People recovering from a stroke often cannot open and close one hand. They need many gentle repetitions a day, at home, between visits to a therapist. They need a pneumatic hand rehabilitation glove: a powered glove for the weak right hand, a table controller that drives it, and a light glove for the good left hand, so that closing the good hand closes the weak one.

The weak hand may lie clenched, so the glove must draw it open as well as close it. A sore finger must be easy to leave out of an exercise. If the user pauses, or the power fails, the hand must be let go. The display is read from a seat beside the table.

The set is middle-priced and sold online by a home-health brand. It travels by parcel, and buyers send back what leaks, arrives broken or does not fit. One glove size must suit most adults.

The maker builds small home-health aids. Its moulding presses are small, so compact, shared tools are preferred. Its sewing machines are flat-bed and cannot reach inside a closed tube of cloth.

| Need | Target or limit |
|---|---|
| Volume | 20,000 sets a year |
| Controller, hose unplugged | 190 x 150 x 75 mm, 700 g at most |
| Powered glove, without hose | 200 g at most |
| Curl from straight, summed over the joints | fingers 140°, thumb 75° at least |
| One opening or closing | 3 s at most |
| Object to hold | tumbler of 0.25 kg |
| Power while exercising | 10 W at most |
| Running time on a charge | 2 h |
| Charging | USB type C, 5 V, 2 A at most |
| Fingertips, width x depth | up to 16 x 14 mm, thumb 20 x 17 mm |
| Reach from glove to controller | 1 m at least |
| Fall of the controller from a table | 0.8 m, still works |

**Design reasoning**

**What the hand asks for**

The glove has to push and pull on each digit, with no hard hinge that must line up with a stranger's joints. The tumbler weighs 2.5 N. With friction of 0.5 and the thumb opposing the fingers, the thumb must press with about 2.5 N. At some 60 mm from its root joint that is 0.15 N m. Opening matters as much, because a clenched hand resists.

**A tube that both pushes and pulls**

A flat bladder on the finger would close the hand, but only a spring could open it, and that spring would fight every closing stroke. I choose a corrugated tube along the back of each digit. Pressure lengthens it, and the finger under it keeps its length, so the digit curls. Suction shortens it and draws the digit straight.

The fingers lie 22 to 27 mm apart, which limits the width. The folds are 16.5 mm outside and 10 mm at the roots, with about 118 mm² of effective area. At 100 kPa they push with 11.8 N. The wearer's joint lies about 19 mm below the tube's axis, so closing torque is 0.22 N m. Suction of 60 kPa, the limit of small diaphragm pumps, gives at most 7.1 N.

**Short lengths with a relaxed curl**

The tubes are soft PVC, blow-moulded with a 0.5 mm wall. A long tube for each digit would need four long moulds, since only middle and ring match. Instead, four short lengths, none over 33 mm, make up all five digits and suit small tools. The knuckle lengths are blown with a 24° bend and the next ones with 8°, so a vented glove rests half curled, at 80 to 88° on the fingers.

This costs opening force. Straightening a knuckle shortens its folds by 8 mm and takes about 2.7 N of the 7.1 N, which leaves 4.4 N x 19 mm = 0.08 N m. It also costs labour: 32 lengths, five sockets and five end anchors need 37 solvent bonds a set. Between lengths, the spigot laps 6.5 mm into the next cuff, and every digit is leak-tested on the bench before it meets the cloth.

**Holding the tube to the finger**

ABS clips lie loose round the tube between groups of folds and carry no air. Each snaps into an acetal shoe, which has two springing arms with a 0.6 mm catch. A ridge in the shoe's window takes the thrust. Clips sewn on directly would put needlework around a finished air line. Separate shoes are sewn while the cloth is flat, and the tested tube goes on afterwards.

The cloth is 2 mm faced neoprene, cut on steel-rule dies. Two shapes of bay make the 20 pieces between clips. They lap under the shoes, so the cloth is double where the load enters and single where it bends. One strip a digit would save seams but lose that doubling. The fingertip pockets stay open until their shoes are on; a side seam and a shaped end then close them. They measure 18 x 15.5 mm inside, and the thumb's 23 x 19 mm.

**One hose and five hand valves**

An electric valve for each digit would need five air lines or a cable to the hand. I run one hose of 4 mm bore to a distributor at the wrist, then a tube of 3 mm bore to a quarter-turn valve for each digit. The valves stand over 20 mm apart, so their 19 mm handles pass each other. A greased silicone sleeve seals each plug; its drag of about 25 N mm takes 1.3 N on each wing of the handle. A plain shut-off valve would trap the air in a digit that is left out, and no pause could let it go. So the plug's passage has a side branch: shut, it joins the digit to a 1.2 mm vent in the valve's body, and the digit's 0.02 litre leaves in well under a second. Half way round all the ports overlap, so no position traps air. The distributor's case hangs on its tubes and leaves the wrist free to bend.

**Air in both directions, and letting go**

The tubes and hose hold about 0.1 litre, and filling them to 100 kPa takes as much free air again. Three pumps of 2 l/min give 0.1 l/s, and roughly half that on average against pressure: about 2 s, or nearer 3 s with the growth of the folds. Two pumps would take half as long again.

Two bought three-way valves join the glove and the room to the pumps' outlets or inlets. With both coils off, glove and room share the outlet line, so a pause or a dead battery vents the glove. A pause works only while the electronics do, so a slide switch on the power board cuts the supply of pumps and valves and vents the glove without them. Its red lever stands 3 mm out of the case's end, on the good hand's side. When the pressure then fails to follow, the controller pauses and waits for its start key. A sensor ends each stroke. The pumps can reach 130 kPa, so a relief valve opens at 110 kPa.

**Power**

Three pumps at 2.6 W, one coil at 1.3 W and about 0.7 W of electronics make 9.8 W; only one coil is on in either stroke. Two 18650 cells hold 7.4 V x 3 Ah = 22 Wh, or 2.3 h. A USB charger feeds the working rail first and the cells with the rest.

**A case meant to survive the parcel**

The case is two ABS shells, split at their widest section, so both draw from simple tools; only the vent needs a slide. Rubber sleeves hold the pumps in cradles under a ribbed clamp. Foam and a bracket hold the battery, and two ribs of the upper shell stop it in a fall. The four case screws lie under the feet.

Lamps deep under the panel would vanish from a side seat. A black mask guides their light up to a diffusing film just under the smoked acrylic.

**The leading hand**

A bend sensor on every finger would tell more than one air line can act on. One membrane switch on the palm should be enough: a fist is to close it, and hands of all sizes must show whether its 22 x 36 mm suffice. A radio sender sits on the cuff, and two screws shut in its coin cell. The fingertips stay bare.

**Assembly and service**

Sew the glove flat, close the pockets, snap in the tested tubes, then add valves, tubes and distributor. The leading glove's piping, tab and thumb stall must be sewn on before its side seams close; the model's order still has them after. In the controller, pumps, valves and battery go into the lower shell, and the display into the upper one. Leads end in plugs, and the link cable has slack for lifting off the top. Service means peeling off the feet, which I accept for a clean case.

**Check against the brief**

- Volume: not shown. A year takes 640,000 blown lengths and 740,000 bonds, whose cycle times must be worked out; the bonding and sewing labour is not costed. Whether the 169 x 133 mm shells fit the small presses must be asked.
- Controller: met, at 171 x 134.5 x 66 mm over the air socket and the stop's lever, and 609 g, for 190 x 150 x 75 mm and 700 g.
- Powered glove: met, at 170 g of 200 g.
- Curl: to be tested. The layout allows 160 to 180° on the fingers and 90° on the thumb, but the index's tip length must stretch 12 mm for the full figure. The last degrees of straightening press the knuckle folds nearly shut.
- Stroke time: to be tested. Closing takes 2 to 3 s from slack, close to the limit; opening slows toward its end, because the pumps stall at 60 kPa of suction. After an opening, up to 0.06 litre more must go in, 0.6 s at 0.1 l/s, which can break the limit; so the controller must first rest both coils and let the room fill it.
- Tumbler: to be tested. Thumb force is 0.22 N m / 60 mm = 3.7 N before the folds take their share.
- Power: to be measured, because 9.8 W leaves only 0.2 W and the share of the electronics is a guess. On a fresh charge the cells give 8.4 V, and pumps and coil alone would take at least 9.1 W x 8.4 / 7.4 = 10.3 W. So the controller pulses both down to a mean of 7.4 V, fast enough for their windings to smooth the current, and the sum stays at 9.1 + 0.7 = 9.8 W.
- Running time: met with new cells, at 2.3 h for 2 h, but not once they have lost 12% of their capacity; cells above 3 Ah would put that off.
- Charging: met. The charger draws 2 A at most from 5 V, and the 13 x 7 mm opening admits a 12.35 x 6.5 mm plug body.
- Fingertips: met, with 18 x 15.5 and 23 x 19 mm inside for 16 x 14 and 20 x 17 mm. Whether one length of glove suits most adults is to be tested.
- Reach: met, with a hose of about 1.24 m for 1 m.
- Fall: to be tested, also on the stop's lever, which stands proud of the case.
- Parcel: not shown. The packaging is not in the model yet, and the finished air line needs a leak test of its own.
- Leaving out a finger: met, with a quarter turn by hand.
- Display read from the side: to be tested.
- Letting go: met. A pause, a dead battery or the stop switch vents the digits in the exercise, and one that is shut off stands open to the room through its own valve. The valve's sleeve has a third port, with 1.3 mm of rubber between it and the next, and its seal is to be tested.

The weak spots are the modest opening torque, which a strongly clenched hand will beat, the untested life of the folds, and the 37 bonds. A question to the buyer: how strong a clench must the glove draw open? More than 0.08 N m a joint takes knuckle lengths blown with less bend: straight ones leave at most 7.1 N x 19 mm = 0.13 N m, but closing then pays the 2.7 N, so the tumbler must be tested with them. Until the buyer answers, the model keeps the 24° bend. Stronger suction, or wider folds with more air to move, would take larger pumps than 10 W can drive. A clip-held tube should snake sideways at an estimated 16 N, against 13 N at relief pressure; that margin needs a test too.

design.py (build123d, millimetres) builds the pieces and their assembly, and ends with product, the parts list, where each made piece names the folder of its shop programs. Its other words: bodies: what moves as one, the first standing still; joins: how the copies of a body hold; joints: a tree, each at 0 in the pose drawn; stops: copies that meet at the end of a range; cables: drawn only; order: each copy with the way it comes from, and how far; show: about six seconds of the product at work; stands: false if it is held, hung or bolted down; mounted: what a wall, door or bench holds; tube: a soft hose that may be pinched shut; slings: cloth or cord fast to two bodies; yearly: how many are made in a year; spec: the ratings, loads, sizes and flows of such a product; drives: what moves each axis; tools: tool points with their payload. Part 1 of 3:

FILE: design.py
"""Pneumatic hand rehabilitation set: powered right glove, table controller, hose and mirror glove."""

import math
from functools import cache

from build123d import *


# ---------------------------------------------------------------- controller
CASE_L, CASE_W, CASE_H = 169, 133, 66
SIDE_R, END_R, CORNER_R = 240, 150, 49  # the three arcs of the oval
BASE_Z, SEAM_Z, WALL = 1, 33.5, 2.2
FLOOR_Z = BASE_Z + WALL
LOWER_BARREL, UPPER_BARREL, SEAM_DRAFT, SEAM_GROOVE = 6, 5.5, 2, 0.5
LIP_W, LIP_H, LIP_PLAY, PLAY = 1.0, 2, 0.2, 0.1
PANEL_INSET, PANEL_T, PANEL_PLAY = 8, 2, 0.2
PANEL_Z = CASE_H - PANEL_T
DECK_Z = PANEL_Z - WALL
FOOT_D, FOOT_H = 12, 2
FEET = [(x, y) for x in (-55, 55) for y in (-40, 40)]  # the case screws lie under the feet
WELL_D, WELL_Z = 7.2, 46
VENT_SLOTS, VENT_PITCH, VENT_W, VENT_Z = 9, 3, 1.5, (5.5, 24)
PORT_L, PORT_H, PORT_R, PORT_LAP, BEZEL_T = 54, 18, 4.5, 1.5, 1.2
SOCKET_D, SOCKET_BORE, SOCKET_DEPTH = 12, 6.6, 13
SOCKET_Y, SOCKET_L = CASE_W / 2 + BEZEL_T + 0.3, 17.5
COLLAR_D, COLLAR_AT = 20, 4.4
GUIDE_BORE, BAYONET_LIP, BAYONET_R, BAYONET_W, BAYONET_TURN = 7.4, 1.9, 4.6, 2, 45  # locks the hose plug in
USB_OPENING = (13, 7, 1.2)  # takes the overmould of a USB type C plug, 12.35 x 6.5 at most
SCREW_D, PILOT_D, CLEAR_D, POST_D = 2.9, 2.3, 3.2, 6
SMALL_D, SMALL_PILOT_D, SMALL_CLEAR_D, SMALL_POST_D = 2.2, 1.75, 2.4, 4.6
RIB_T, BRACKET_T, CLAMP_T = 1.3, 2, 3.2
PAD, PAD_FITTED = (8, 12, 2), 1.4  # foam under the clamps, squeezed 30%

# pumps, valves and battery
PUMP_PITCH, PUMP_Z = 35, 19
PUMP_X = (-PUMP_PITCH, 0, PUMP_PITCH)
HEAD_D, HEAD_L, MOTOR_D, MOTOR_L, NOZZLE_OFFSET, TAG_OFFSET = 27, 20, 24.4, 31, 6, 8
SLEEVE_D, SLEEVE_WALL, SLEEVE_L, SLEEVE_Y, SLEEVE_SQUEEZE = 28, 2, 15, -28.5, 0.1  # Shore 40 A; stretched over its motor it grows, and that is squeezed too
CLAMP_RIB_T, CLAMP_RIB_PITCH, CLAMP_RIB_Z = 2.2, 11.2, (-3, 8.5)
POST_Z = 29
CLAMP_POSTS = [(x, SLEEVE_Y) for x in (-PUMP_PITCH / 2, PUMP_PITCH / 2)]
LINK_L, RISER_L, HUB = 14, 20, 3.5
PUMP_CROSS_Y = LINK_L + HUB
LINE_TEE_Y = SOCKET_Y - SOCKET_L - LINK_L - HUB
SENSOR_TEE_Y = LINE_TEE_Y - LINK_L - 2 * HUB
SOLENOID, SOLENOID_PORT, COIL_TAG = (26, 13, 20), 4.5, 3
SOLENOID_X, SOLENOID_Y, SOLENOID_SEAT = HUB + LINK_L, PUMP_CROSS_Y + RISER_L + 2 * HUB, PUMP_Z - SOLENOID[2] / 2
SOLENOID_CLAMP_Z = SOLENOID_SEAT + SOLENOID[2] + PAD_FITTED
SOLENOID_POSTS = [(x, SOLENOID_Y - 13) for x in (-38, 38)]
BATTERY, BATTERY_X = (19, 67, 37.5), -61
BATTERY_POST, BATTERY_STOPS = (-44.5, 7), (-12, 25)
BATTERY_PAD_Z = FLOOR_Z + BATTERY[2] + PAD_FITTED

# boards, keys and lamps
BOARD_T, SPRING_H, MASK_H, MASK_WEB = 1.6, 7, 6.7, 1.5
DISPLAY_Z = PANEL_Z - SPRING_H - BOARD_T
DISPLAY_OUTLINE = [(59, -32), (59, 8), (46, 21), (46, 48), (-46, 48), (-46, 21), (-59, 8), (-59, -32), (-46, -32), (-46, -46), (46, -46), (46, -32)]
DISPLAY_SCREWS = [(-32, -41), (32, -41), (-39, 36), (39, 36)]
MASK_SIZE, MASK_Y, MASK_PEGS = (114, 41), -15, [(-28, 0), (44, 0)]
# The diffuser lies in a recess of the mask, over all lamps and clear of the keys' springs
DIFFUSER_OUTLINE = [(55, -34), (55, -16.5), (26, -16.5), (26, 4), (-26, 4), (-26, -16.5), (-55, -16.5), (-55, -34)]
DIFFUSER_T, DIFFUSER_R, DIFFUSER_PLAY = 0.25, 2, 0.3
DIFFUSER_SEAT = MASK_H - DIFFUSER_T
DIGITS = [(36, -24), (18, -15.5), (6.7, -15.5), (-6.7, -15.5), (-18, -15.5), (-36, -24)]  # grip level, timer, stretch level
SEGMENTS = [(0, -5.3, 0), (-3.6, -2.75, 90), (-3.6, 2.75, 90), (0, 5.3, 0), (3.6, 2.75, 90), (3.6, -2.75, 90), (0, 0, 0)]  # a to g
COLON = [(0, -17.5), (0, -13.5)]
ICONS = [(51, -23), (13.5, -30.5), (5, -30.5), (-21, -30.5), (18, 1), (-18, 1), (-51, -23)]
MAIN_KEYS = [(25, 40), (0, 40), (-25, 40)]  # mode, power, start
LEVEL_KEYS = [(x, -10.5) for x in (51, 36, -36, -51)]
SPRING_D, SPRING_WIRE = 8, 0.5
POWER_AT = (64, 0, SEAM_Z - 1.6 - BOARD_T)  # the USB socket's middle lies on the seam
POWER_OUTLINE = [(-18, -33), (10, -33), (17.5, -12), (17.5, 12), (10, 33), (-18, 33)]
POWER_SCREWS = [(-10, -28), (-10, 28), (8, -13)]
SENSOR_AT, SENSOR_H, SENSOR_NOZZLE = (-12.5, 9), 3.3, (3, 1)  # the XGZP6859D has a plain nozzle of 3, with a bore of 1
# JST PH headers, pitch 2: x, y, angle and ways
POWER_PLUGS = {"battery": (3, -28, 0, 3), "pump 1": (-14, -19, 90, 2), "pump 2": (-14, -11, 90, 2), "pump 3": (-14, -3, 90, 2),
               "fill valve": (-14, 19.5, 90, 2), "empty valve": (0, 28.5, 0, 2), "link": (-3.5, 13, 90, 9)}
DISPLAY_PLUG = (30, 22, 0, 9)
# The stop switch: its front's middle on the power board, its body, its lever, the lever's throw, and the opening on the seam
STOP_AT, STOP_SWITCH, STOP_LEVER, STOP_THROW, STOP_OPENING = (15, 17), (7, 12.7, 7), (7.5, 3.5, 3), 3, (8.5, 5, 0.5)
PLUG_H = 8

# ---------------------------------------------------------------- air lines
TUBE_D, TUBE_BORE, HOSE_D, HOSE_BORE = 6, 3, 7, 4
SENSOR_TUBE = (5, 2)  # outside and bore
BARB_L, BARB_GRIP, BARB_CREST, PASSAGE, NOTCH_GRIP = 6, 0.9, 1.4, 2.1, 0.15
MARKER_L, MARKER_WALL = 12, 0.4
GRIP_D, GRIP_L, GRIP_RIBS, NOSE_L = 10, 12, 4, 11
O_RING_BORE, O_RING_CORD, O_RING_AT, PLUG_PINS_MEET = 4, 1.5, 7.7, -4

# ---------------------------------------------------------------- powered glove
# x runs toward the fingertips, y toward the thumb, z out of the back of the hand; z = 0 is the bellows' axis.
HAND = Location((-180, 77.5, 238.5), (71, -77, 19.5))
CLOTH_T, CLOTH_Z = 2, -11.5
FOLD_D, NECK_D, BELLOWS_WALL, FOLDS, FOLD_R = 16.5, 10, 0.5, 4, 0.7
LAP, CEMENT, AIRWAY_D = 6.5, 0.05, 6  # the spigot of each length of bellows is solvent-bonded into the cuff of the next
CUFF_D = NECK_D + 2 * (BELLOWS_WALL + CEMENT)
CLIP_D, CLIP_W, SOCKET_REAR, ANCHOR_FRONT = 16, 7, 5, 4.5
SHOE_W, SHOE_T, SHOE_ARM, SHOE_TOP = 19, 1.5, 1.1, -3.6  # the shoe that is sewn to the fabric under each clip
CATCH, CATCH_Z, CATCH_RAMP, RIDGE = 0.6, -5.3, 30, (2.6, 4.8, 1)  # the clip snaps into it, and its ridge takes the thrust
NEEDLE_D, STITCH_PITCH, STITCH_ROWS, THREAD_GROOVE, END_SHOE_L = 1.4, 3.4, 8, 0.4, 10.5
PIVOT = 10.5  # a digit bends about the wearer's joints, some 19 under its bellows; with no hand in it, the hinges lie at the fabric
# A group of folds: its length from clip to clip, and its bend. All groups of a digit bend in one plane.
SHORT, KNUCKLE, FINGER, TIP = (20.5, 0), (23, 24), (26.5, 8), (26.5, 0)
WRAP_FRONT, WRAP_REAR, WRAP_DEPTH = 12, -58, 36
ULNAR_Y, RADIAL_Y, ULNAR_TAPER, RADIAL_TAPER, ULNAR_LEAN = -44, 42.5, 13, 16, 28
HOOK_T, WRAP_HOOK, STRAP_HOOK = 1, (20, 22), (32, 12)  # hook tape
EDGE_R, PALM_R, SKIRT = 6, 13, 5  # radii of the fabric's middle
# The fabric's middle round a digit: the flat of its back, the radius beside it, the flat of its side, and the radius of its pad.
FINGER_ROUND, THUMB_ROUND = (14, 3, 5.5, 9), (15, 5, 5, 11)  # 18 x 15.5 and 23 x 19 inside
TIP_END, TIP_DOME, BAY_SKIRT = 8, 4, 6
BAY_W, BAY_R = FINGER_ROUND[:2]
CLOTH_LAP, BAY_RISE = 5.5, 6.3  # the fabric is lapped this far each way under a clip, and the lower layer rises after it
BAY_KNEE = {KNUCKLE: 6.3, FINGER: 13}  # how far behind the next clip it has risen
THUMB_ALONG, THUMB_DOWN, THUMB_ANGLE, THUMB_START = -27, 6.5, 65, 9
RADIAL_SIDE = Pos(WRAP_FRONT, RADIAL_Y, 0) * Rot(0, 0, RADIAL_TAPER)
THUMB_ROOT = RADIAL_SIDE * Pos(THUMB_ALONG, EDGE_R + CLOTH_T / 2 - CLOTH_Z, CLOTH_Z - CLOTH_T / 2 - EDGE_R - THUMB_DOWN) * Rot(-90, 0, 0) * Rot(0, 0, THUMB_ANGLE)
# Each digit: its root, its groups, how many of them lie on the hand, and its whole curl.
HAND_DIGITS = {
    "index": (Pos(-2.5, 35.5, 0) * Rot(0, 0, 1), [SHORT] * 2 + [KNUCKLE] * 3 + [FINGER, TIP], 2, 180),
    "middle": (Pos(2, 13, 0), [SHORT] + [KNUCKLE] * 3 + [FINGER] * 2 + [TIP], 1, 180),
    "ring": (Pos(-0.5, -10.5, 0) * Rot(0, 0, -1), [SHORT] + [KNUCKLE] * 3 + [FINGER] * 2 + [TIP], 1, 180),
    "little": (Pos(5, -37.5, 0) * Rot(0, 0, -2), [SHORT] + [KNUCKLE] * 3 + [FINGER, TIP], 1, 160),
    "thumb": (THUMB_ROOT, [SHORT] * 2 + [KNUCKLE] * 2 + [TIP], 2, 90),
}
FINGERS = ["index", "middle", "ring", "little"]
INLET_WALL = 1.3
VALVE_D, VALVE_H, STOP_H = 9.4, 10, 1.2
SEAT_D, SEAT_FLOOR, SEAT_Z, PLUG_D, PLUG_TAPER, PLUG_PLAY = 6.6, -3.2, 4, 5, 0.6, 0.15
SEAL_H, SEAL_SQUEEZE, SEAL_GRIP, SEAL_KEY = 5.4, 0.12, 0.03, (1.2, 0.5)
SEAL_PORT, SEAL_PORT_Z = 2.8, -0.35  # wide and low enough to leave the passage clear as the squeezed sleeve grows
DIGIT_VENT, SEAL_VENT = 1.2, 2  # a digit that is shut off is open to the room; the vent is narrow, to leave the sleeve its lands
HANDLE_L, HANDLE_W, HANDLE_HUB, HANDLE_H = 19, 2.6, 8.4, 3
SPIGOT_D, SPIGOT_BORE, STAKE_D, STAKE_H, CAP_T = 3.4, 2, 5, 0.6, 1.8  # the plug's hollow spigot is heat-staked over its cap
# The valves are staggered, and stand more than a handle's length apart.
VALVES = {"index": Pos(-33, 26, 0) * Rot(0, 0, 25), "middle": Pos(-31, 6, 0) * Rot(0, 0, 13), "ring": Pos(-23, -12.5, 0) * Rot(0, 0, 11),
          "little": Pos(-18, -35.5, 0) * Rot(0, 0, -8), "thumb": Pos(-42, 52, 1) * Rot(0, 0, 6) * Rot(0, 38, 0)}
MANIFOLD = Pos(-64, -9, 2) * Rot(4, 6, 9)  # it hangs on its tubes, clear of the wrist, so that the wrist stays free to bend
MANIFOLD_L, MANIFOLD_W, MANIFOLD_H, MANIFOLD_WALL = 70, 43, 18, 1.8
MANIFOLD_BOW, FACE_INSET, FACE_T = 5, 2.2, 0.5
OUTLETS = dict(zip(FINGERS, (25.5, 8.5, -8.5, -25.5)))
THUMB_OUTLET, HOSE_INLET = OUTLETS["index"], OUTLETS["little"]
GALLERY, GALLERY_WALL, LID_SKIRT = (8, 59, 7), 1.3, (1.1, 2)
MANIFOLD_SCREWS = [(-12, -12), (-12, 12)]
THUMB_LOOP = [(-102, 15, 10), (-107, 32, 19), (-89, 48, 20), (-67, 49, 19)]
HOSE_WAY = [(-203, 158, 131), (-205, 212, 80), (-209, 258, 38), (-190, 300, 9), (-160, 311, 4), (-115, 297, 4), (-68, 295, 4), (-19, 316, 4), (22, 320, 4), (62, 286, 4),
            (118, 256, 4), (158, 200, 4), (150, 140, 4), (95, 112, 4), (45, 140, 4), (35, 200, 4), (65, 243, 4), (108, 226, 4), (103, 178, 8), (52, 154, 20), (10, 128, 31)]

# ---------------------------------------------------------------- mirror glove
# A left hand: x runs from the wrist to the knuckles, the thumb lies at -y.
MIRROR = Location((179, 68, 66), (24, 23, 188))
KNIT_T, BINDING = 1, (4, 0.7)  # stretch knit, and the elastic tape round its cuff
# x, y from, y to, height of the back, depth of the palm, rise of the ball of the thumb, fullness
MIRROR_ROWS = [(0, -19, 42, 20, 21, 0, 2.4), (27, -26, 44, 20.5, 22, 1, 2.4), (55, -40, 45, 21, 20, 12, 2.6), (82, -46, 45, 21, 18, 2, 3), (110, -43, 43, 12, 12, 0, 4)]
MIRROR_L, MIRROR_THUMB = MIRROR_ROWS[-1][0], (53, -16, -26.5)  # the thumb's opening
SLIT_Y, SLIT_L, SLIT_W, SLIT_TOP, SLIT_FLARE = 9, 46, 2, 21.6, 35  # the opening in the back, under the tab; its edges are turned up
PINHOLE_D, PINHOLES = 2, [(100, -21), (100, 0), (100, 21), (92, 35)]
STALL_PITCH, STALL_L, STALL_BEND, STALL_LEAN, STALL_HOLES = 21.2, 27, 33, 6, (3, 11, 19)
STALL_ROUND, THUMB_STALL_ROUND = (4, 8, 4, 8), (4, 10, 3, 10)  # 63 and 74 round inside
TAB = Pos(24, SLIT_Y, SLIT_TOP + CLOTH_T / 2)
TAB_W, TAB_R, TAB_ROOT_R, TAB_ANGLE, TAB_SKEW, TAB_HOOK = 32, 52, 38, 18, 18, (20, 14)
PIPING_D, BACK_PIPING = 2.4, [(68, -45.2, 1), (68, -42.8, 11), (65, -33, 18), (60, -20, 21), (56, -9, 21.7), (57, 2, 22), (58, 11, 21.9), (54, 17, 21.3)]  # round the tab, and across the back
SENDER_D, SENDER_H, SENDER_WALL, SENDER_LEDGE, SENDER_BOARD_T = 34, 11, 1.4, 6.2, 1
SENDER_SCREWS, SENDER_EARS, SENDER_STITCHES = [(x, 0) for x in (-20, 20)], (47, 7), (8, 12)
PAD_LEAD_D, LEAD_NOTCH = 1, Rot(0, 0, 50)
# The sender sits on the inside of the cuff, behind the ball of the thumb, and leaves the palm free to close
SENDER, SENDER_LAND = Pos(18, -14.5, -19) * Rot(150, -12, 270), (15, 18)
# A thin switch lies across the palm, where the fingertips of a fist land and a grasped thing presses
PALM_PAD, PALM_PAD_SIZE = Pos(72, 18, -20.5) * Rot(192, 8, 0), (22, 36, 0.8)


# ================================================================ shared features
def oval(inset=0.0):
    """The controller's outline, drawn in by inset."""
    side, end = Vector(0, CASE_W / 2 - SIDE_R), Vector(CASE_L / 2 - END_R, 0)
    a, b, span = SIDE_R - CORNER_R, END_R - CORNER_R, (end - side).length
    turn = math.degrees(math.acos((a * a + span * span - b * b) / (2 * a * span)))
    corner = side + ((end - side) * (a / span)).rotate(Axis.Z, -turn)
    p = side + (corner - side).normalized() * (SIDE_R - inset)
    q = end + (corner - end).normalized() * (END_R - inset)
    ring = [(p.X, p.Y), (q.X, q.Y), (q.X, -q.Y), (p.X, -p.Y), (-p.X, -p.Y), (-q.X, -q.Y), (-q.X, q.Y), (-p.X, p.Y)]
    radii = [CORNER_R, END_R, CORNER_R, SIDE_R] * 2
    with BuildSketch() as outline:
        with BuildLine():
            for k, radius in enumerate(radii):
                RadiusArc(ring[k], ring[(k + 1) % 8], radius - inset)
        make_face()
    face = outline.face()
    return face if face.normal_at().Z > 0 else -face


def barrel(to_z, inset=0.0):
    """The case's barrelled body from the seam to a height, drawn in by inset."""
    height, bulge = (CASE_H - SEAM_Z, UPPER_BARREL) if to_z > SEAM_Z else (SEAM_Z - BASE_Z, LOWER_BARREL)
    lean = math.tan(math.radians(SEAM_DRAFT))
    with BuildPart() as body:
        rises = [(to_z - SEAM_Z) * k / 2 for k in range(3)]
        loft([Pos(0, 0, SEAM_Z + h) * oval(inset + lean * abs(h) + (bulge - lean * height) * (h / height) ** 2) for h in rises])
    return body.part


def turned(profile, axis=Axis.X):
    """A body of revolution from (along, radius) points."""
    plane = Plane.XY if axis == Axis.X else Plane.ZX
    with BuildPart() as body:
        with BuildSketch(plane):
            with BuildLine():
                Polyline(profile, close=True)
            make_face()
        revolve(axis=axis)
    return body.part


def barb(root, bore=TUBE_BORE, start=0.0):
    """A hose barb along x, from its root to its tip."""
    stem, crest, tip = (bore + BARB_GRIP) / 2, (bore + BARB_CREST) / 2, root + BARB_L
    return turned([(start, 0), (start, stem), (tip - 3, stem), (tip - 3, crest), (tip, stem - 0.1), (tip, 0)])


def post(diameter, pilot, foot_z, top_z, floor=0.0):
    """A drafted screw boss with its cored pilot hole; it grows from foot_z to top_z."""
    way = math.copysign(1, top_z - foot_z)
    root = diameter / 2 + abs(top_z - foot_z) * math.tan(math.radians(0.6))
    hole = foot_z + way * floor
    narrow = pilot / 2 - abs(top_z - hole) * math.tan(math.radians(0.55))
    centre = [(hole, narrow), (hole, 0), (foot_z - way * 0.3, 0)] if floor else [(foot_z - way * 0.3, pilot / 2)]
    return turned([(foot_z - way * 0.3, root), (top_z, diameter / 2), (top_z, pilot / 2 + 0.3), (top_z - way * 0.5, pilot / 2), *centre], Axis.Z)


def rib(length, thick, foot_z, top_z):
    """A drafted rib along x, thick at its top."""
    grow = 2 * abs(top_z - foot_z) * math.tan(math.radians(0.7))
    with BuildPart() as body:
        with BuildSketch(Plane.XY.offset(foot_z)):
            Rectangle(length + grow, thick + grow)
        extrude(amount=top_z - foot_z, taper=0.7)
    return body.part


def hose_path(start, end, via=(), leads=(BARB_L, BARB_L)):
    """A tube's centre line in the frame start: it leaves along that x axis, and arrives along the x axis of end."""
    to_start = start.inverse()
    last = to_start * end
    a, b = Vector(leads[0], 0, 0), (last * Pos(-leads[1], 0, 0)).position
    with BuildLine() as path:
        Line((0, 0, 0), a)
        if via:
            Spline([a, *[(to_start * Pos(*p)).position for p in via], b], tangents=[(1, 0, 0), last.x_axis.direction], tangent_scalars=(1, 1))
        else:
            handle = 0.36 * (b - a).length
            Bezier(a, a + Vector(handle, 0, 0), b - last.x_axis.direction * handle, b)
        Line(b, last.position)
    return path.wire()


def hose(run, diameter=TUBE_D, bore=TUBE_BORE, spans=1):
    """A long run is swept in several spans."""
    start, way, end = hose_path(*run).order_edges()
    with BuildPart() as tube:
        with BuildSketch(Plane.YZ):
            Circle(diameter / 2)
            Circle(bore / 2, mode=Mode.SUBTRACT)
        sweep(path=Wire([start, *[way.trim(k / spans, (k + 1) / spans) for k in range(spans)], end]))
    return tube.part


def flat_face(outline, holes=()):
    """A flat blank from (x, y) or (x, y, corner radius) points, less (x, y, diameter) holes."""
    with BuildSketch() as blank:
        with BuildLine():
            Polyline([p[:2] for p in outline], close=True)
        make_face()
        for x, y, radius in (p for p in outline if len(p) == 3):
            fillet(blank.vertices().sort_by_distance((x, y, 0))[0], radius)
        for x, y, diameter in holes:
            with Locations((x, y)):
                Circle(diameter / 2, mode=Mode.SUBTRACT)
    return blank.face()


def on_side(side, points):
    """Points (along, outward[, corner radius]) of a blank's side, in the blank's own frame."""
    return [(*tuple((side * Pos(u, v, 0)).position)[:2], *radius) for u, v, *radius in points]


def girth(rolls):
    """The flat width that a side's rolls, each (flat before it, radius, angle), take up."""
    return sum(flat + radius * math.radians(angle) for flat, radius, angle in rolls)


def draped(outline, holes, sides, level, thick=CLOTH_T):
    """A fabric blank whose middle stays flat at level, and whose sides (frame, rolls) roll downward."""
    blank, far = Pos(0, 0, -thick / 2) * flat_face(outline, holes), 400
    sheet = Solid.extrude(blank, (0, 0, thick))
    zone = lambda side, a, b: side * Pos(-far, a, -5) * Solid.make_box(2 * far, b - a, 10)
    parts = sheet.cut(*[zone(side, 0, far) for side, _ in sides]).solids()
    for side, rolls in sides:
        corners = [(side.inverse() * Pos(*p[:2], 0)).position for p in outline]
        edges = [(p, q) for p, q in zip(corners, corners[1:] + corners[:1]) if abs(p.Y - q.Y) > 1e-6]
        place, s = side, 0
        for flat, radius, angle in [*rolls, (far, 0, 0)]:
            if flat and (strip := sheet & zone(side, s, s + flat)):
                parts += [place * Pos(0, -s, 0) * side.inverse() * solid for solid in strip.solids()]
            place, s = place * Pos(0, flat, 0), s + flat
            if angle:
                arc, ribs = radius * math.radians(angle), []
                for k in range(7):
                    v = s + arc * k / 6
                    us = [p.X + (q.X - p.X) * (v - p.Y) / (q.Y - p.Y) for p, q in edges if min(p.Y, q.Y) - 1e-6 <= v <= max(p.Y, q.Y) + 1e-6]
                    here = place * Pos(0, 0, -radius) * Rot(-angle * k / 6, 0, 0) * Pos(0, 0, radius)
                    ribs.append(here * Wire.make_polygon([(min(us), 0, -thick / 2), (max(us), 0, -thick / 2), (max(us), 0, thick / 2), (min(us), 0, thick / 2)]))
                parts.append(Solid.make_loft(ribs))
                place, s = here, s + arc
    with BuildPart() as cloth:
        with Locations((0, 0, level)):
            add(parts[0].fuse(*parts[1:], tol=1e-4))
    return cloth.part


# ================================================================ controller
def case_openings():
    """The notches that both shells have on the seam: air port in front, charging socket and stop switch at the end."""
    with BuildPart() as port:
        with BuildSketch(Plane.XZ.offset(-CASE_W / 2 - 2)):
            with Locations((0, SEAM_Z)):
                for way in (1, -1):
                    Trapezoid(PORT_L - 2 * PORT_LAP + 0.6, PORT_H / 2 - PORT_LAP + PLAY, 87, rotation=90 - 90 * way, align=(Align.CENTER, Align.MIN))
            fillet([v for v in vertices() if abs(v.Y - SEAM_Z) > 1], PORT_R - PORT_LAP - 0.5)
        extrude(amount=8)
        with BuildSketch(Plane.YZ.offset(CASE_L / 2 + 2)):
            with Locations((0, SEAM_Z)):
                RectangleRounded(*USB_OPENING)
            with Locations((POWER_AT[1] + STOP_AT[1], POWER_AT[2] + BOARD_T + STOP_SWITCH[2] / 2)):
                RectangleRounded(*STOP_OPENING)
        extrude(amount=-7)
    return port.part


def vent_slots(reach=12):
    with BuildPart() as slots:
        with BuildSketch(Plane.YZ.offset(-CASE_L / 2 - 1)):
            with Locations((0, sum(VENT_Z) / 2)), GridLocations(VENT_PITCH, 0, VENT_SLOTS, 1):
                Rectangle(VENT_W + 0.1, VENT_Z[1] - VENT_Z[0])
        extrude(amount=reach, taper=0.6)
    return slots.part


def power_posts():
    return [(POWER_AT[0] + x, POWER_AT[1] + y) for x, y in POWER_SCREWS]


def screw_well():
    """The room that a case screw and its driver go up, under a foot."""
    seat = WELL_Z - BRACKET_T
    return turned([(0, 0), (0, FOOT_D / 2 + 0.3), (FOOT_H, FOOT_D / 2 + 0.2), (FOOT_H, WELL_D / 2), (seat, WELL_D / 2 - 0.45), (seat, 0)], Axis.Z)


@cache
def make_lower_shell():
    with BuildPart() as shell:
        add(barrel(BASE_Z))
        fillet(faces().sort_by(Axis.Z)[0].edges(), 2.5)
        add(barrel(FLOOR_Z, WALL), mode=Mode.SUBTRACT)
        extrude(Pos(0, 0, SEAM_Z) * (oval(WALL - LIP_W) - oval(WALL)), LIP_H, dir=(0, 0, 1))
        extrude(Pos(0, 0, SEAM_Z) * (oval(-1) - oval(SEAM_GROOVE)), SEAM_GROOVE, dir=(0, 0, -1), mode=Mode.SUBTRACT)
        add(vent_slots(), mode=Mode.SUBTRACT)
        add(case_openings(), mode=Mode.SUBTRACT)
        # pump cradles
        with Locations([(0, SLEEVE_Y + y) for y in (-5.5, 5.5)]):
            add(rib(2 * PUMP_PITCH + SLEEVE_D - 2, RIB_T, FLOOR_Z - 0.3, PUMP_Z - 7))
        with Locations([(x, SLEEVE_Y, PUMP_Z) for x in PUMP_X]):
            Cylinder(SLEEVE_D / 2 - PLAY, SLEEVE_L, rotation=(90, 0, 0), mode=Mode.SUBTRACT)
        # battery bay and solenoid bays
        gap = RIB_T / 2 + 0.4
        for way in (-1, 1):
            with Locations(Pos(BATTERY_X + way * (BATTERY[0] / 2 + gap), 0) * Rot(0, 0, 90)):
                add(rib(40, RIB_T, FLOOR_Z - 0.3, FLOOR_Z + 10))
            with Locations((BATTERY_X - 2.5, way * (BATTERY[1] / 2 + gap))):
                add(rib(4, RIB_T, FLOOR_Z - 0.3, FLOOR_Z + 10))
            with Locations([Pos(way * (SOLENOID_X + x), SOLENOID_Y) * Rot(0, 0, 90) for x in (3, SOLENOID[0] - 1.5)]):
                add(rib(SOLENOID[1] + 4, RIB_T, FLOOR_Z - 0.3, SOLENOID_SEAT + 2.5))
            with Locations((way * (SOLENOID_X + SOLENOID[0] / 2), SOLENOID_Y, PUMP_Z)):
                Box(SOLENOID[0], SOLENOID[1] + 0.4, SOLENOID[2], mode=Mode.SUBTRACT)
        # screw bosses
        for spots, top in ((CLAMP_POSTS + [BATTERY_POST], POST_Z), (SOLENOID_POSTS, SOLENOID_CLAMP_Z), (power_posts(), POWER_AT[2])):
            with Locations(spots):
                add(post(POST_D, PILOT_D, FLOOR_Z, top, floor=1))
        with Locations(FEET):
            add(turned([(FLOOR_Z - 0.3, 0), (FLOOR_Z - 0.3, WELL_D / 2 + 1.6), (WELL_Z + 1.5, WELL_D / 2 + 1.1), (WELL_Z + 1.5, POST_D / 2 + 0.4),
                        (WELL_Z, POST_D / 2 + 0.2), (WELL_Z, 0)], Axis.Z))
            add(screw_well(), mode=Mode.SUBTRACT)
            Cylinder(CLEAR_D / 2, 2 * CASE_H, mode=Mode.SUBTRACT)
    return shell.part


@cache
def make_upper_shell():
    with BuildPart() as shell:
        add(barrel(CASE_H))
        fillet(faces().sort_by(Axis.Z)[-1].edges(), 1.2)
        add(barrel(DECK_Z, WALL), mode=Mode.SUBTRACT)
        extrude(Pos(0, 0, SEAM_Z) * oval(WALL - LIP_W - LIP_PLAY), LIP_H + 0.2, dir=(0, 0, 1), mode=Mode.SUBTRACT)
        extrude(Pos(0, 0, PANEL_Z) * oval(PANEL_INSET), PANEL_T, dir=(0, 0, 1), mode=Mode.SUBTRACT)
        add(case_openings(), mode=Mode.SUBTRACT)
        with BuildSketch(Plane.XY.offset(DECK_Z)):  # the deck's windows
            with Locations((0, MASK_Y)):
                RectangleRounded(MASK_SIZE[0] + 1.2, MASK_SIZE[1] + 1.2, 4.6)
            with Locations(MAIN_KEYS):
                Circle(SPRING_D / 2 + 1)
        extrude(amount=WALL, mode=Mode.SUBTRACT)
        with Locations(FEET):
            add(post(POST_D, PILOT_D, DECK_Z, WELL_Z, floor=0.5))
        with Locations(DISPLAY_SCREWS):
            add(post(SMALL_POST_D, SMALL_PILOT_D, DECK_Z, DISPLAY_Z + BOARD_T))
        with Locations([(x, y, DECK_Z) for x, y in DISPLAY_SCREWS]):
            Cylinder(SMALL_PILOT_D / 2, 1.6, mode=Mode.SUBTRACT)
        for y in BATTERY_STOPS:  # T ribs that take the battery's weight in a fall
            with Locations(Pos(BATTERY_X, y) * Rot(0, 0, 90), Pos(BATTERY_X - 5, y)):
                add(rib(10, RIB_T, DECK_Z + 0.3, BATTERY_PAD_Z))
    return shell.part


def make_touch_panel():
    with BuildPart() as panel:
        extrude(oval(PANEL_INSET + PANEL_PLAY), PANEL_T)
    return panel.part


def port_plate_face(thick):
    """All that lies behind the case's front, grown by thick; z points out of the case."""
    with BuildPart() as room:
        with Locations((0, 0, -SIDE_R)):
            Cylinder(SIDE_R + thick, 120, rotation=(90, 0, 0))
    return room.part


def make_port_plate():
    with BuildPart() as plate:
        with BuildSketch(Plane.XY.offset(-3)):
            RectangleRounded(PORT_L, PORT_H, PORT_R)
        extrude(amount=6)
        add(port_plate_face(0.02), mode=Mode.SUBTRACT)
        with BuildSketch(Plane.XY.offset(-(COLLAR_AT - BEZEL_T - 0.3))):
            RectangleRounded(PORT_L - 2 * PORT_LAP - 0.3, PORT_H - 2 * PORT_LAP - 0.1, PORT_R - PORT_LAP)
        extrude(amount=6)
        add(port_plate_face(BEZEL_T), mode=Mode.INTERSECT)
        Cone(SOCKET_D / 2 + PLAY + 0.05, SOCKET_D / 2 + PLAY - 0.05, 8, mode=Mode.SUBTRACT)
        with BuildSketch(Plane.XY.offset(-3)):  # cored from behind
            with GridLocations(31.5, 0, 2, 1):
                RectangleRounded(15.5, PORT_H - 2 * PORT_LAP - 3.4, 1.5)
        extrude(amount=1.7, mode=Mode.SUBTRACT)
    return plate.part


def socket_bore():
    """The wide mouth guides the plug and lets its O-ring pass the bayonet's windows untouched."""
    guide, seal = GUIDE_BORE / 2, SOCKET_BORE / 2
    return turned([(0, 0), (0, guide + 0.4), (-0.5, guide + 0.05), (-COLLAR_AT - 0.2, guide), (-COLLAR_AT - 1.6, seal + 0.03), (-SOCKET_DEPTH, seal - 0.04),
                   (-SOCKET_DEPTH, PASSAGE / 2), (-SOCKET_L - BARB_L, PASSAGE / 2 - 0.04), (-SOCKET_L - BARB_L, 0)], Axis.Z)


def bayonet_lugs(play=0.0):
    with BuildSketch() as lugs:
        Circle(BAYONET_R + play)
        Rectangle(SOCKET_D, BAYONET_W + 2 * play, mode=Mode.INTERSECT)
    return lugs.face()


def bayonet_window(reach=SOCKET_D):
    """A lug turns in it until it meets the far edge."""
    turn, near = math.radians(BAYONET_TURN), BAYONET_W / 2 + 0.2
    far = BAYONET_R * math.sin(turn) + BAYONET_W / 2 * math.cos(turn) + 0.1
    flare = SOCKET_D / 4
    with BuildPart() as window:
        extrude(Pos(0, 0, -COLLAR_AT) * flat_face([(0.5, -far), (flare, -far), (2 * flare, -far - flare), (reach, -far - flare), (reach, near), (0.5, near)]),
                COLLAR_AT - BAYONET_LIP, dir=(0, 0, 1))
    return window.part


def make_air_socket():
    """z points out of the case, from the socket's mouth. Its collar and the port plate's rim hold the shells' edges between them."""
    with BuildPart() as socket:
        add(turned([(0, 0), (0, SOCKET_D / 2 - 0.2), (-0.2, SOCKET_D / 2 - 0.05), (-COLLAR_AT, SOCKET_D / 2), (-COLLAR_AT, COLLAR_D / 2), (-COLLAR_AT - 2, COLLAR_D / 2),
                    (-COLLAR_AT - 2, 5.3), (-SOCKET_DEPTH - 2, 5.1), (-SOCKET_DEPTH - 2, TUBE_D / 2), (-SOCKET_L, TUBE_D / 2 - 0.05), (-SOCKET_L, 0)], Axis.Z))
        with Locations(Rot(0, 90, 0)):
            add(barb(SOCKET_L, start=SOCKET_L - 1))
        add(socket_bore(), mode=Mode.SUBTRACT)
        extrude(bayonet_lugs(0.2), BAYONET_LIP, dir=(0, 0, -1), mode=Mode.SUBTRACT)
        with PolarLocations(0, 2):
            add(bayonet_window(), mode=Mode.SUBTRACT)
    return socket.part


def diffuser_sheet(play=0.0):
    with BuildPart() as sheet:
        with BuildSketch():
            Polygon(*DIFFUSER_OUTLINE, align=None)
            fillet(vertices(), DIFFUSER_R)
            if play:
                offset(amount=play)
        extrude(amount=DIFFUSER_T)
    return sheet.part


def make_diffuser():  # grey self-adhesive film: each window of the mask glows on it, and is read from the side
    return diffuser_sheet()


def make_light_mask():
    top = Plane.XY.offset(MASK_H)
    with BuildPart() as mask:
        with BuildSketch(top):
            with Locations((0, MASK_Y)):
                RectangleRounded(*MASK_SIZE, 4)
            with Locations(LEVEL_KEYS):
                Circle(SPRING_D / 2 + 0.7, mode=Mode.SUBTRACT)
        extrude(amount=-MASK_WEB)
        with BuildSketch(top):
            with Locations(DIGITS[0], DIGITS[-1]):
                Rectangle(11.4, 14.8)
            with Locations((0, DIGITS[1][1])):
                Rectangle(2 * DIGITS[1][0] + 11.4, 14.8)
            with Locations(ICONS):
                Circle(3.4)
            with Locations(MASK_PEGS):
                Circle(2)
        extrude(amount=-MASK_H, taper=0.7)
        with Locations(MASK_PEGS):
            Cylinder(1, 1.5, align=(Align.CENTER, Align.CENTER, Align.MAX))
        with BuildSketch():
            with Locations(DIGITS), Locations([Pos(x, y) * Rot(0, 0, angle) for x, y, angle in SEGMENTS]):
                Rectangle(3.7, 1.5)
            with Locations(COLON):
                Rectangle(1.5, 2.6)
            with Locations(ICONS):
                Circle(2)
        extrude(amount=MASK_H, taper=0.6, mode=Mode.SUBTRACT)
        with Locations((0, 0, DIFFUSER_SEAT)):
            add(diffuser_sheet(DIFFUSER_PLAY), mode=Mode.SUBTRACT)
    return mask.part


def make_touch_spring():
    with BuildPart() as spring:
        with BuildSketch():
            Circle(SPRING_D / 2)
            Circle(SPRING_D / 2 - SPRING_WIRE, mode=Mode.SUBTRACT)
        extrude(amount=SPRING_H)
    return spring.part


def board(outline, holes):
    with BuildPart() as bare:
        extrude(flat_face([(x, y, 2) for x, y in outline], holes), BOARD_T, dir=(0, 0, 1))
    return bare.part


DISPLAY_HOLES = [(x, y, SMALL_CLEAR_D) for x, y in DISPLAY_SCREWS + MASK_PEGS]
POWER_HOLES = [(x, y, CLEAR_D) for x, y in POWER_SCREWS]


def make_display_board():
    return board(DISPLAY_OUTLINE, DISPLAY_HOLES)


def make_power_board():
    return board(POWER_OUTLINE, POWER_HOLES)


def make_pump_clamp():  # two ribs carry the outer arches past the screws' holes
    inner = SLEEVE_D / 2 - SLEEVE_SQUEEZE
    with BuildPart() as clamp:
        with BuildSketch(Plane.XZ):
            with Locations([(x, PUMP_Z - POST_Z) for x in PUMP_X]):
                Circle(inner + CLAMP_T)
            Rectangle(2 * PUMP_PITCH + SLEEVE_D - 2, CLAMP_T, align=(Align.CENTER, Align.MIN))
            Rectangle(2 * PUMP_PITCH + 20, 20, align=(Align.CENTER, Align.MIN), mode=Mode.INTERSECT)
        extrude(amount=SLEEVE_L / 2 - 0.5, both=True)
        with GridLocations(0, CLAMP_RIB_PITCH, 1, 2):
            for z in CLAMP_RIB_Z:
                add(rib(2 * PUMP_PITCH, CLAMP_RIB_T, CLAMP_T / 2, z))
        with Locations([(x, 0, PUMP_Z - POST_Z) for x in PUMP_X]):
            Cylinder(inner, SLEEVE_L, rotation=(90, 0, 0), mode=Mode.SUBTRACT)
        with Locations([(x, 0) for x, _ in CLAMP_POSTS]):
            Cylinder(CLEAR_D / 2, 10, mode=Mode.SUBTRACT)
    return clamp.part


def bracket(profile, width):
    """A moulded clamp bracket: its section in x and z, with the screw's hole at the origin."""
    with BuildPart() as part:
        with BuildSketch(Plane.XZ):
            with BuildLine():
                Polyline(profile, close=True)
            make_face()
        extrude(amount=width / 2, both=True, taper=1)
        Cylinder(CLEAR_D / 2, 3 * CLAMP_T, mode=Mode.SUBTRACT)
    return part.part


def make_battery_retainer():
    near, top, t = BATTERY_POST[0] - BATTERY_X - BATTERY[0] / 2 - 0.2, BATTERY_PAD_Z - POST_Z, CLAMP_T
    far = near + BATTERY[0] + 0.4
    return bracket([(-4, 0), (near, 0), (near, top), (far, top), (far, top - 11), (far + t, top - 11), (far + t, top + t), (near - t, top + t), (near - t, t), (-4, t)], 14)


def make_solenoid_clamp():
    far, t = SOLENOID_Y - SOLENOID_POSTS[0][1] + SOLENOID[1] / 2 + 0.2, BRACKET_T
    return bracket([(-4, 0), (far, 0), (far, -4), (far + t, -4), (far + t, t), (-4, t)], 9)


def make_foam_pad():
    with BuildPart() as pad:
        with BuildSketch():
            RectangleRounded(*PAD[:2], 1)
        extrude(amount=-PAD[2])
    return pad.part


def make_pump_sleeve():
    with BuildPart() as sleeve:
        Cylinder(SLEEVE_D / 2, SLEEVE_L)
        Cylinder(SLEEVE_D / 2 - SLEEVE_WALL, SLEEVE_L, mode=Mode.SUBTRACT)
    return sleeve.part


def make_pump():
    """x points out of the head's face; the upper nozzle blows, the lower one sucks."""
    rear = -HEAD_L - MOTOR_L
    with BuildPart() as pump:
        add(turned([(0, 0), (0, HEAD_D / 2 - 1), (-1, HEAD_D / 2), (-HEAD_L, HEAD_D / 2), (-HEAD_L, MOTOR_D / 2), (rear + 0.6, MOTOR_D / 2),
                    (rear, MOTOR_D / 2 - 0.6), (rear, 3.2), (rear - 1.5, 3), (rear - 1.5, 0)]))
        with Locations([(0, 0, z) for z in (-NOZZLE_OFFSET, NOZZLE_OFFSET)]):
            add(barb(0))
            Cylinder(PASSAGE / 2, 2 * BARB_L + 1, rotation=(0, 90, 0), mode=Mode.SUBTRACT)
        with Locations([(rear - 1, y, 0) for y in (-TAG_OFFSET, TAG_OFFSET)]):
            Box(3, 0.6, 2.4)
    return pump.part


def make_solenoid_valve():
    """The common port points up. At rest it is open to the upper port of the end face; the coil changes it over to the lower one."""
    length, width, height = SOLENOID
    with BuildPart() as valve:
        Box(length, width, height, align=(Align.MIN, Align.CENTER, Align.CENTER))
        with Locations([(length - 10, y, 0) for y in (-width / 2, width / 2)]):
            Box(14, 1.6, height - 2.4, mode=Mode.SUBTRACT)
        with Locations(Pos(SOLENOID_PORT, 0, height / 2) * Rot(0, -90, 0), *[Pos(0, 0, z) * Rot(0, 0, 180) for z in (-NOZZLE_OFFSET, NOZZLE_OFFSET)]):
            add(barb(0))
            with Locations((BARB_L / 2 + 0.5, 0, 0)):
                Cylinder(PASSAGE / 2, BARB_L, rotation=(0, 90, 0), mode=Mode.SUBTRACT)
        with Locations([(length / 2, y, height / 2 + 1) for y in (-COIL_TAG, COIL_TAG)]):
            Box(0.6, 1.6, 3)
    return valve.part


def make_silencer():
    bore = (TUBE_BORE + BARB_CREST) / 2 - 0.02
    with BuildPart() as cap:
        add(turned([(0, bore), (0, 3.8), (BARB_L + 3, 3.8), (BARB_L + 3, 0), (BARB_L + 1, 0), (BARB_L + 1, bore - 0.46), (BARB_L - 3, bore)]))
    return cap.part


def fitting(bores):
    """Barbs a quarter turn apart, for tubes of these bores."""
    with BuildPart() as part:
        Cylinder(HUB - 0.3, 5.6)
        for k, bore in enumerate(bores):
            with Locations(Rot(0, 0, 90 * k)):
                add(barb(HUB, bore))
        for k, bore in enumerate(bores):
            with Locations(Rot(0, 0, 90 * k) * Pos((HUB + BARB_L) / 2, 0, 0)):
                Cylinder((PASSAGE + bore - TUBE_BORE) / 2, HUB + BARB_L + 1, rotation=(0, 90, 0), mode=Mode.SUBTRACT)
    return part.part


def make_cross():
    return fitting([TUBE_BORE] * 4)


def make_tee():
    return fitting([TUBE_BORE] * 3)


def make_reducing_tee():
    return fitting([SENSOR_TUBE[1], TUBE_BORE, TUBE_BORE])


def make_relief_valve():
    with BuildPart() as valve:
        add(barb(0))
        add(turned([(0, 0), (0, 3.6), (-11, 3.6), (-11, 2.8), (-14, 2.8), (-14, 0)]))
        with Locations((BARB_L / 2, 0, 0)):
            Cylinder(PASSAGE / 2, BARB_L + 1, rotation=(0, 90, 0), mode=Mode.SUBTRACT)
    return valve.part


def make_pressure_sensor():
    with BuildPart() as sensor:
        Box(7, 7, SENSOR_H, align=(Align.CENTER, Align.CENTER, Align.MIN))
        with BuildSketch(Plane.XY.offset(SENSOR_H)):
            Circle(SENSOR_NOZZLE[0] / 2)
            Circle(SENSOR_NOZZLE[1] / 2, mode=Mode.SUBTRACT)
        extrude(amount=BARB_L)
    return sensor.part


def make_stop_switch():
    """x points out of the case, from the body's front; the lever stands at run."""
    reach, width, height = STOP_LEVER
    with BuildPart() as switch:
        Box(*STOP_SWITCH, align=(Align.MAX, Align.CENTER, Align.MIN))
        with Locations((-0.5, -STOP_THROW / 2, STOP_SWITCH[2] / 2)):
            Box(reach + 0.5, width, height, align=(Align.MIN, Align.CENTER, Align.CENTER))
    return switch.part


def make_battery():  # two 18650 cells under one sleeve
    with BuildPart() as pack:
        with BuildSketch(Plane.XZ):
            with Locations((0, BATTERY[2] / 2)):
                RectangleRounded(BATTERY[0], BATTERY[2], 8)
        extrude(amount=BATTERY[1] / 2, both=True)
    return pack.part


def connector(ways):
    """A JST PH header with its plug in it; the slot is its key."""
    with BuildPart() as plug:
        Box(2 * ways + 1.9, 4.5, 6, align=(Align.CENTER, Align.CENTER, Align.MIN))
        Box(2 * ways + 0.8, 3.4, PLUG_H, align=(Align.CENTER, Align.CENTER, Align.MIN))
        with Locations((0, 2.25, 4.5)):
            Box(2 * ways - 3, 1, 4, mode=Mode.SUBTRACT)
    return plug.part


def make_load_plug():
    return connector(2)


def make_battery_plug():
    return connector(3)


def make_link_plug():
    return connector(DISPLAY_PLUG[3])


def tapping_screw(diameter, length, head_d, head_h):
    with BuildPart() as screw:
        add(turned([(-length, 0), (-length, 0.1 * diameter), (-length + 0.8 * diameter, diameter / 2), (0, diameter / 2), (0, head_d / 2),
                    (0.55 * head_h, head_d / 2), (head_h, 0.33 * head_d), (head_h, 0)], Axis.Z))
        with Locations((0, 0, head_h)), PolarLocations(0, 2, angular_range=180):
            Box(0.5 * head_d, 0.2 * diameter, head_h, mode=Mode.SUBTRACT)
    return screw.part


def make_screw():
    return tapping_screw(SCREW_D, 9.5, 5.5, 2.4)


def make_small_screw():
    return tapping_screw(SMALL_D, 6.5, 4.2, 1.8)


def make_foot():
    with BuildPart() as foot:
        Cone(0.42 * FOOT_D, FOOT_D / 2, FOOT_H, align=(Align.CENTER, Align.CENTER, Align.MAX))
    return foot.part


# ================================================================ hose plug
def make_hose_plug():
    """x points into the socket, from the face that stops on its mouth."""
    guide, nose, groove, half = GUIDE_BORE / 2 - 0.2, SOCKET_BORE / 2 - 0.15, O_RING_BORE / 2 + 0.1, O_RING_CORD * 0.7
    pitch = GRIP_L / (GRIP_RIBS - 0.4)
    ribs = [p for k in range(GRIP_RIBS) for x in [-GRIP_L + k * pitch]
            for p in [(x, GRIP_D / 2 - 0.8), (x + 0.2, GRIP_D / 2), (x + 0.6 * pitch - 0.2, GRIP_D / 2), (x + 0.6 * pitch, GRIP_D / 2 - 0.8)]]
    with BuildPart() as plug:
        add(turned([(-GRIP_L, 0), *ribs, (0, guide), (COLLAR_AT - 0.2, guide), (COLLAR_AT + 0.6, nose), (O_RING_AT - half, nose), (O_RING_AT - half, groove), (O_RING_AT + half, groove),
                    (O_RING_AT + half, nose), (NOSE_L - 1.2, nose), (NOSE_L, nose - 0.8), (NOSE_L, 0)]))
        extrude(Plane.YZ.offset(BAYONET_LIP + 0.2) * bayonet_lugs(), COLLAR_AT - BAYONET_LIP - 0.5, dir=(1, 0, 0))
        with Locations(Rot(0, 0, 180)):
            add(barb(GRIP_L, HOSE_BORE))
        add(plug_passage(), mode=Mode.SUBTRACT)
    return plug.part


def plug_passage():
    rear = -GRIP_L - BARB_L
    return turned([(rear, 0), (rear, PASSAGE / 2 + 0.14), (PLUG_PINS_MEET, PASSAGE / 2), (NOSE_L, PASSAGE / 2 + 0.15), (NOSE_L, 0)])


def make_o_ring():
    with BuildPart() as ring:
        Torus((O_RING_BORE + O_RING_CORD) / 2, O_RING_CORD / 2)
    return ring.part


# ================================================================ bellows and clips
# A digit's bellows is bonded into one tube and leak-tested before it goes on the glove; its clips lie loose round it, between the folds, and carry no air.
def fold_frame(group, share):
    """The bellows' axis at a share of the way through a group of folds, from the clip behind it."""
    pitch, bend = group
    half = (pitch - CLIP_W) / 2
    if not bend:
        return Pos(CLIP_W / 2 + 2 * half * share, 0, 0)
    arm = half / math.tan(math.radians(bend / 2))
    return Pos(CLIP_W / 2, 0, -arm) * Rot(0, bend * share, 0) * Pos(0, 0, arm)

def bellows_body(group, inside=False, beyond=0.0):
    """The outside or the inside of a length: the cuff, which the blow pin sizes, folds with round crests and roots, and the closed spigot."""
    skin = BELLOWS_WALL / 2 * (-1 if inside else 1)
    low, high = (NECK_D - BELLOWS_WALL) / 2 + FOLD_R, (FOLD_D - BELLOWS_WALL) / 2 - FOLD_R
    step = (group[0] - CLIP_W) / FOLDS / 2
    flank = math.atan2(high - low, step) + math.asin(2 * FOLD_R / math.hypot(high - low, step))
    neck, wider, reach, lead_in = low - FOLD_R + skin, (CUFF_D - NECK_D) / 2, (CLIP_W + LAP) / 2, 0.45 + 0.6 * skin
    root = lambda t: ((FOLD_R - skin) * math.sin(t * flank), low - (FOLD_R - skin) * math.cos(t * flank))
    crest = lambda t: ((FOLD_R + skin) * math.sin(t * flank), high + (FOLD_R + skin) * math.cos(t * flank))
    end = reach - BELLOWS_WALL * inside
    cuff = [(x, radius + wider) for x, radius in ((-reach - beyond, neck), root(0), root(0.5), root(1))]
    spigot = [root(-1), root(-0.5), root(0), (end - lead_in, neck), (end, neck - lead_in)]
    turns = [cuff, *[[(crest if k % 2 else root)(t) for t in (-1, -0.5, 0, 0.5, 1)] for k in range(1, 2 * FOLDS)], spigot]
    return Solid.make_loft([fold_frame(group, k / FOLDS / 2) * Pos(x, 0, 0) * Rot(0, 90, 0) * Wire.make_circle(radius) for k, turn in enumerate(turns) for x, radius in turn], ruled=True)


def spigot_end(group):
    return stride(group) * Pos(LAP / 2, 0, 0)


def bellows(group):
    """The last length of a digit stays closed; the spigot of the others is bored through."""
    with BuildPart() as tube:
        add(bellows_body(group))
        add(bellows_body(group, inside=True, beyond=1), mode=Mode.SUBTRACT)
        if group != TIP:
            with Locations(spigot_end(group)):
                Cylinder(AIRWAY_D / 2, 4 * BELLOWS_WALL, rotation=(0, 90, 0), mode=Mode.SUBTRACT)
    return tube.part


def make_root_bellows():
    return bellows(SHORT)


def make_knuckle_bellows():
    return bellows(KNUCKLE)


def make_finger_bellows():
    return bellows(FINGER)


def make_tip_bellows():
    return bellows(TIP)


SOLE_Z, FOOT_W = CLOTH_Z + SHOE_T, SHOE_W - 2 * (SHOE_ARM + PLAY)


def shoe_holes(stitches):  # the needle's holes, in two rows, and the window for the clip's ridge
    with BuildPart() as holes:
        with BuildSketch(Plane.XY.offset(CLOTH_Z)):
            Rectangle(RIDGE[0] + PLAY, RIDGE[1] + 2 * PLAY)
            with Locations([(STITCH_PITCH * (0.5 - k), way * STITCH_ROWS / 2) for k in range(stitches) for way in (-1, 1)]):
                Circle(NEEDLE_D / 2)
        extrude(amount=SHOE_T)
    return holes.part


def shoe(front, rear, stitches):
    """A plate that is sewn on like a button, with the thread sunk in two grooves, and two hooked arms that spring over the clip's foot."""
    inner, tip = SHOE_W / 2 - SHOE_ARM, FOOT_W / 2 - CATCH
    ramp = (SHOE_TOP - CATCH_Z - 0.2) * math.tan(math.radians(CATCH_RAMP))
    with BuildPart() as part:
        with BuildSketch(Plane.YZ, mode=Mode.PRIVATE) as section:
            with BuildLine():
                Polyline([(0, CLOTH_Z), (SHOE_W / 2, CLOTH_Z), (SHOE_W / 2, SHOE_TOP), (tip + ramp, SHOE_TOP), (tip, CATCH_Z + 0.2), (tip, CATCH_Z), (inner, CATCH_Z),
                          (inner, SOLE_Z), (0, SOLE_Z)])
                mirror(about=Plane.YZ)
            make_face()
            fillet([corner for corner in vertices() if abs(corner.X) > 1 and corner.Y < CATCH_Z - 1], 0.5)
        for end in (front, -CLIP_W / 2):
            extrude(section.sketch, amount=end, dir=(1, 0, 0), taper=0.6)
        with BuildSketch(Plane.YZ):
            with Locations((0, CLOTH_Z)):
                Rectangle(FOOT_W - 2, SHOE_T, align=(Align.CENTER, Align.MIN))
        extrude(amount=-rear, taper=0.6)
        with BuildSketch(Plane.YZ, mode=Mode.PRIVATE) as grooves:
            with Locations((0, SOLE_Z)), GridLocations(STITCH_ROWS, 0, 2, 1):
                Rectangle(NEEDLE_D + 0.4, 2 * THREAD_GROOVE)
        for end in (front, -rear):
            extrude(grooves.sketch, amount=end, taper=-0.6, mode=Mode.SUBTRACT)
        add(shoe_holes(stitches), mode=Mode.SUBTRACT)
    return part.part


CLIP_STITCHES, END_STITCHES = 2, 4


def make_clip_shoe():
    return shoe(CLIP_W / 2, CLIP_W / 2, CLIP_STITCHES)


def make_end_shoe():
    """Under both ends of a bellows, with its long side toward the folds: it takes their thrust, and the moment of it, into the fabric."""
    return shoe(ANCHOR_FRONT, END_SHOE_L, END_STITCHES)


def clip_foot(drop=0.0):
    """The section that snaps into a shoe; its chamfers lead it in."""
    with BuildSketch() as foot:
        with Locations((0, SOLE_Z - drop)):
            Rectangle(FOOT_W, CATCH_Z - SOLE_Z - PLAY / 2, align=(Align.CENTER, Align.MIN))
        chamfer(vertices().group_by(Axis.Y)[0], 0.6)
    return foot.sketch


def foot_ridge():
    """It lies in the shoe's window, and keeps the clip from sliding."""
    with BuildPart() as ridge:
        with BuildSketch(Plane.XZ):
            with Locations((0, SOLE_Z)):
                Polygon((-RIDGE[0] / 2, 0.1), (-RIDGE[0] / 2, 0), (0, -RIDGE[2]), (RIDGE[0] / 2, 0), (RIDGE[0] / 2, 0.1), align=None)
        extrude(amount=RIDGE[1] / 2, both=True)
    return ridge.part


def clip_frame(rear=CLIP_W / 2):
    """The eight-sided band on its cored foot."""
    with BuildPart() as frame:
        with BuildSketch(Plane.YZ) as outline:
            RegularPolygon(CLIP_D / 2, 8, major_radius=False, rotation=22.5)
            fillet(vertices(), 3)
            add(clip_foot())
        for end in (CLIP_W / 2, -rear):
            extrude(outline.sketch, amount=end, taper=0.7)
            with BuildSketch(Plane.YZ.offset(end)) as windows:
                with Locations((0, SOLE_Z + 2.2)), GridLocations(7.6, 0, 2, 1):
                    RectangleRounded(6.2, 1.8, 0.5)
            extrude(windows.sketch, amount=-end, taper=0.7, mode=Mode.SUBTRACT)
        add(foot_ridge())
    return frame.part


def bellows_seat(diameter, floor=-LAP / 2):
    """The bore that takes a bellows' cuff or spigot, open toward +x."""
    mouth = CLIP_W / 2
    return turned([(floor, 0), (floor, diameter / 2), (mouth - 0.4, diameter / 2 + 0.01 * (mouth - floor)), (mouth, diameter / 2 + 0.4), (mouth, 0)])


def make_clip():
    with BuildPart() as clip:
        add(clip_frame())
        with PolarLocations(0, 2):
            add(bellows_seat(CUFF_D + 2 * PLAY, floor=0), mode=Mode.SUBTRACT)
    return clip.part


def make_base_socket():
    floor = INLET_WALL - SOCKET_REAR
    with BuildPart() as socket:
        add(clip_frame(SOCKET_REAR))
        add(bellows_seat(CUFF_D + CEMENT), mode=Mode.SUBTRACT)
        with Locations(Rot(0, 0, 180)):
            add(barb(SOCKET_REAR, start=SOCKET_REAR - 0.5))
        add(turned([(0, 0), (0, NECK_D / 2), (floor, NECK_D / 2 - 0.1), (floor, PASSAGE / 2),
                    (-SOCKET_REAR - BARB_L, PASSAGE / 2 - 0.04), (-SOCKET_REAR - BARB_L, 0)]), mode=Mode.SUBTRACT)
    return socket.part


def make_tip_anchor():
    """Its foot reaches down to the pocket, which lies under the fabric of the digit's back."""
    waist, sole = FOOT_W / 2 - CATCH - 0.5, SOLE_Z - CLOTH_T
    with BuildPart() as anchor:
        with BuildSketch(Plane.YZ, mode=Mode.PRIVATE) as hood:
            with BuildLine():
                side = Line((waist, sole + 3), (FOLD_D / 2, -0.7))
                other = Line((-waist, sole + 3), (-FOLD_D / 2, -0.7))
                TangentArc(side @ 1, other @ 1, tangent=side % 1)
                Line(side @ 0, other @ 0)
            make_face()
        extrude(hood.sketch, amount=ANCHOR_FRONT, dir=(1, 0, 0), taper=2)
        chamfer(faces().sort_by(Axis.X)[-1].edges().sort_by(Axis.Z)[1:], 1.5)
        extrude(hood.sketch, amount=CLIP_W / 2, dir=(-1, 0, 0), taper=0.7)
        for end in (ANCHOR_FRONT, -CLIP_W / 2):
            extrude(Plane.YZ * clip_foot(CLOTH_T), amount=end, taper=0.7)
        with Locations(Rot(0, 0, 180)):
            add(bellows_seat(NECK_D + CEMENT), mode=Mode.SUBTRACT)
        with BuildSketch(Plane.YZ.offset(-CLIP_W / 2)):  # cored out
            with Locations((0, sole + 1.5)), GridLocations(6.8, 0, 2, 1):
                Rectangle(5.5, 6.2, align=(Align.CENTER, Align.MIN))
            Circle(NECK_D / 2 + 1.5, mode=Mode.SUBTRACT)
            fillet(vertices(), 0.4)
        extrude(amount=CLIP_W / 2 + ANCHOR_FRONT - 1.5, taper=1, mode=Mode.SUBTRACT)
        with Locations((0, 0, -CLOTH_T)):
            add(foot_ridge())
    return anchor.part


def stride(group):
    """From one clip to the next."""
    pitch, bend = group
    return Pos(pitch / 2, 0, 0) * Rot(0, bend, 0) * Pos(pitch / 2, 0, 0)


def corner(group):
    """From a clip to the middle of the bellows that follows it."""
    pitch, bend = group
    return Pos(pitch / 2, 0, 0) * Rot(0, bend / 2, 0)


def stations(digit):
    """The base socket, clips and tip anchor of a digit, on the hand."""
    root, groups, *_ = HAND_DIGITS[digit]
    out = [root]
    for group in groups:
        out.append(out[-1] * stride(group))
    return out


# ================================================================ fabric
CLOTH_MID = CLOTH_Z - CLOTH_T / 2
UNDER_MID = CLOTH_MID - CLOTH_T


def bay_line(group):
    """The middle of a bay's fabric in x and z: from under the lap at one clip to the top of the lap at the next."""
    far = [(stride(group) * Pos(x, 0, CLOTH_MID)).position for x in (-BAY_KNEE[group], CLOTH_LAP)]
    with BuildLine() as line:
        FilletPolyline((-CLOTH_LAP, UNDER_MID), (BAY_RISE, UNDER_MID), *[(point.X, point.Z) for point in far], radius=BAY_R)
    return line.wire()
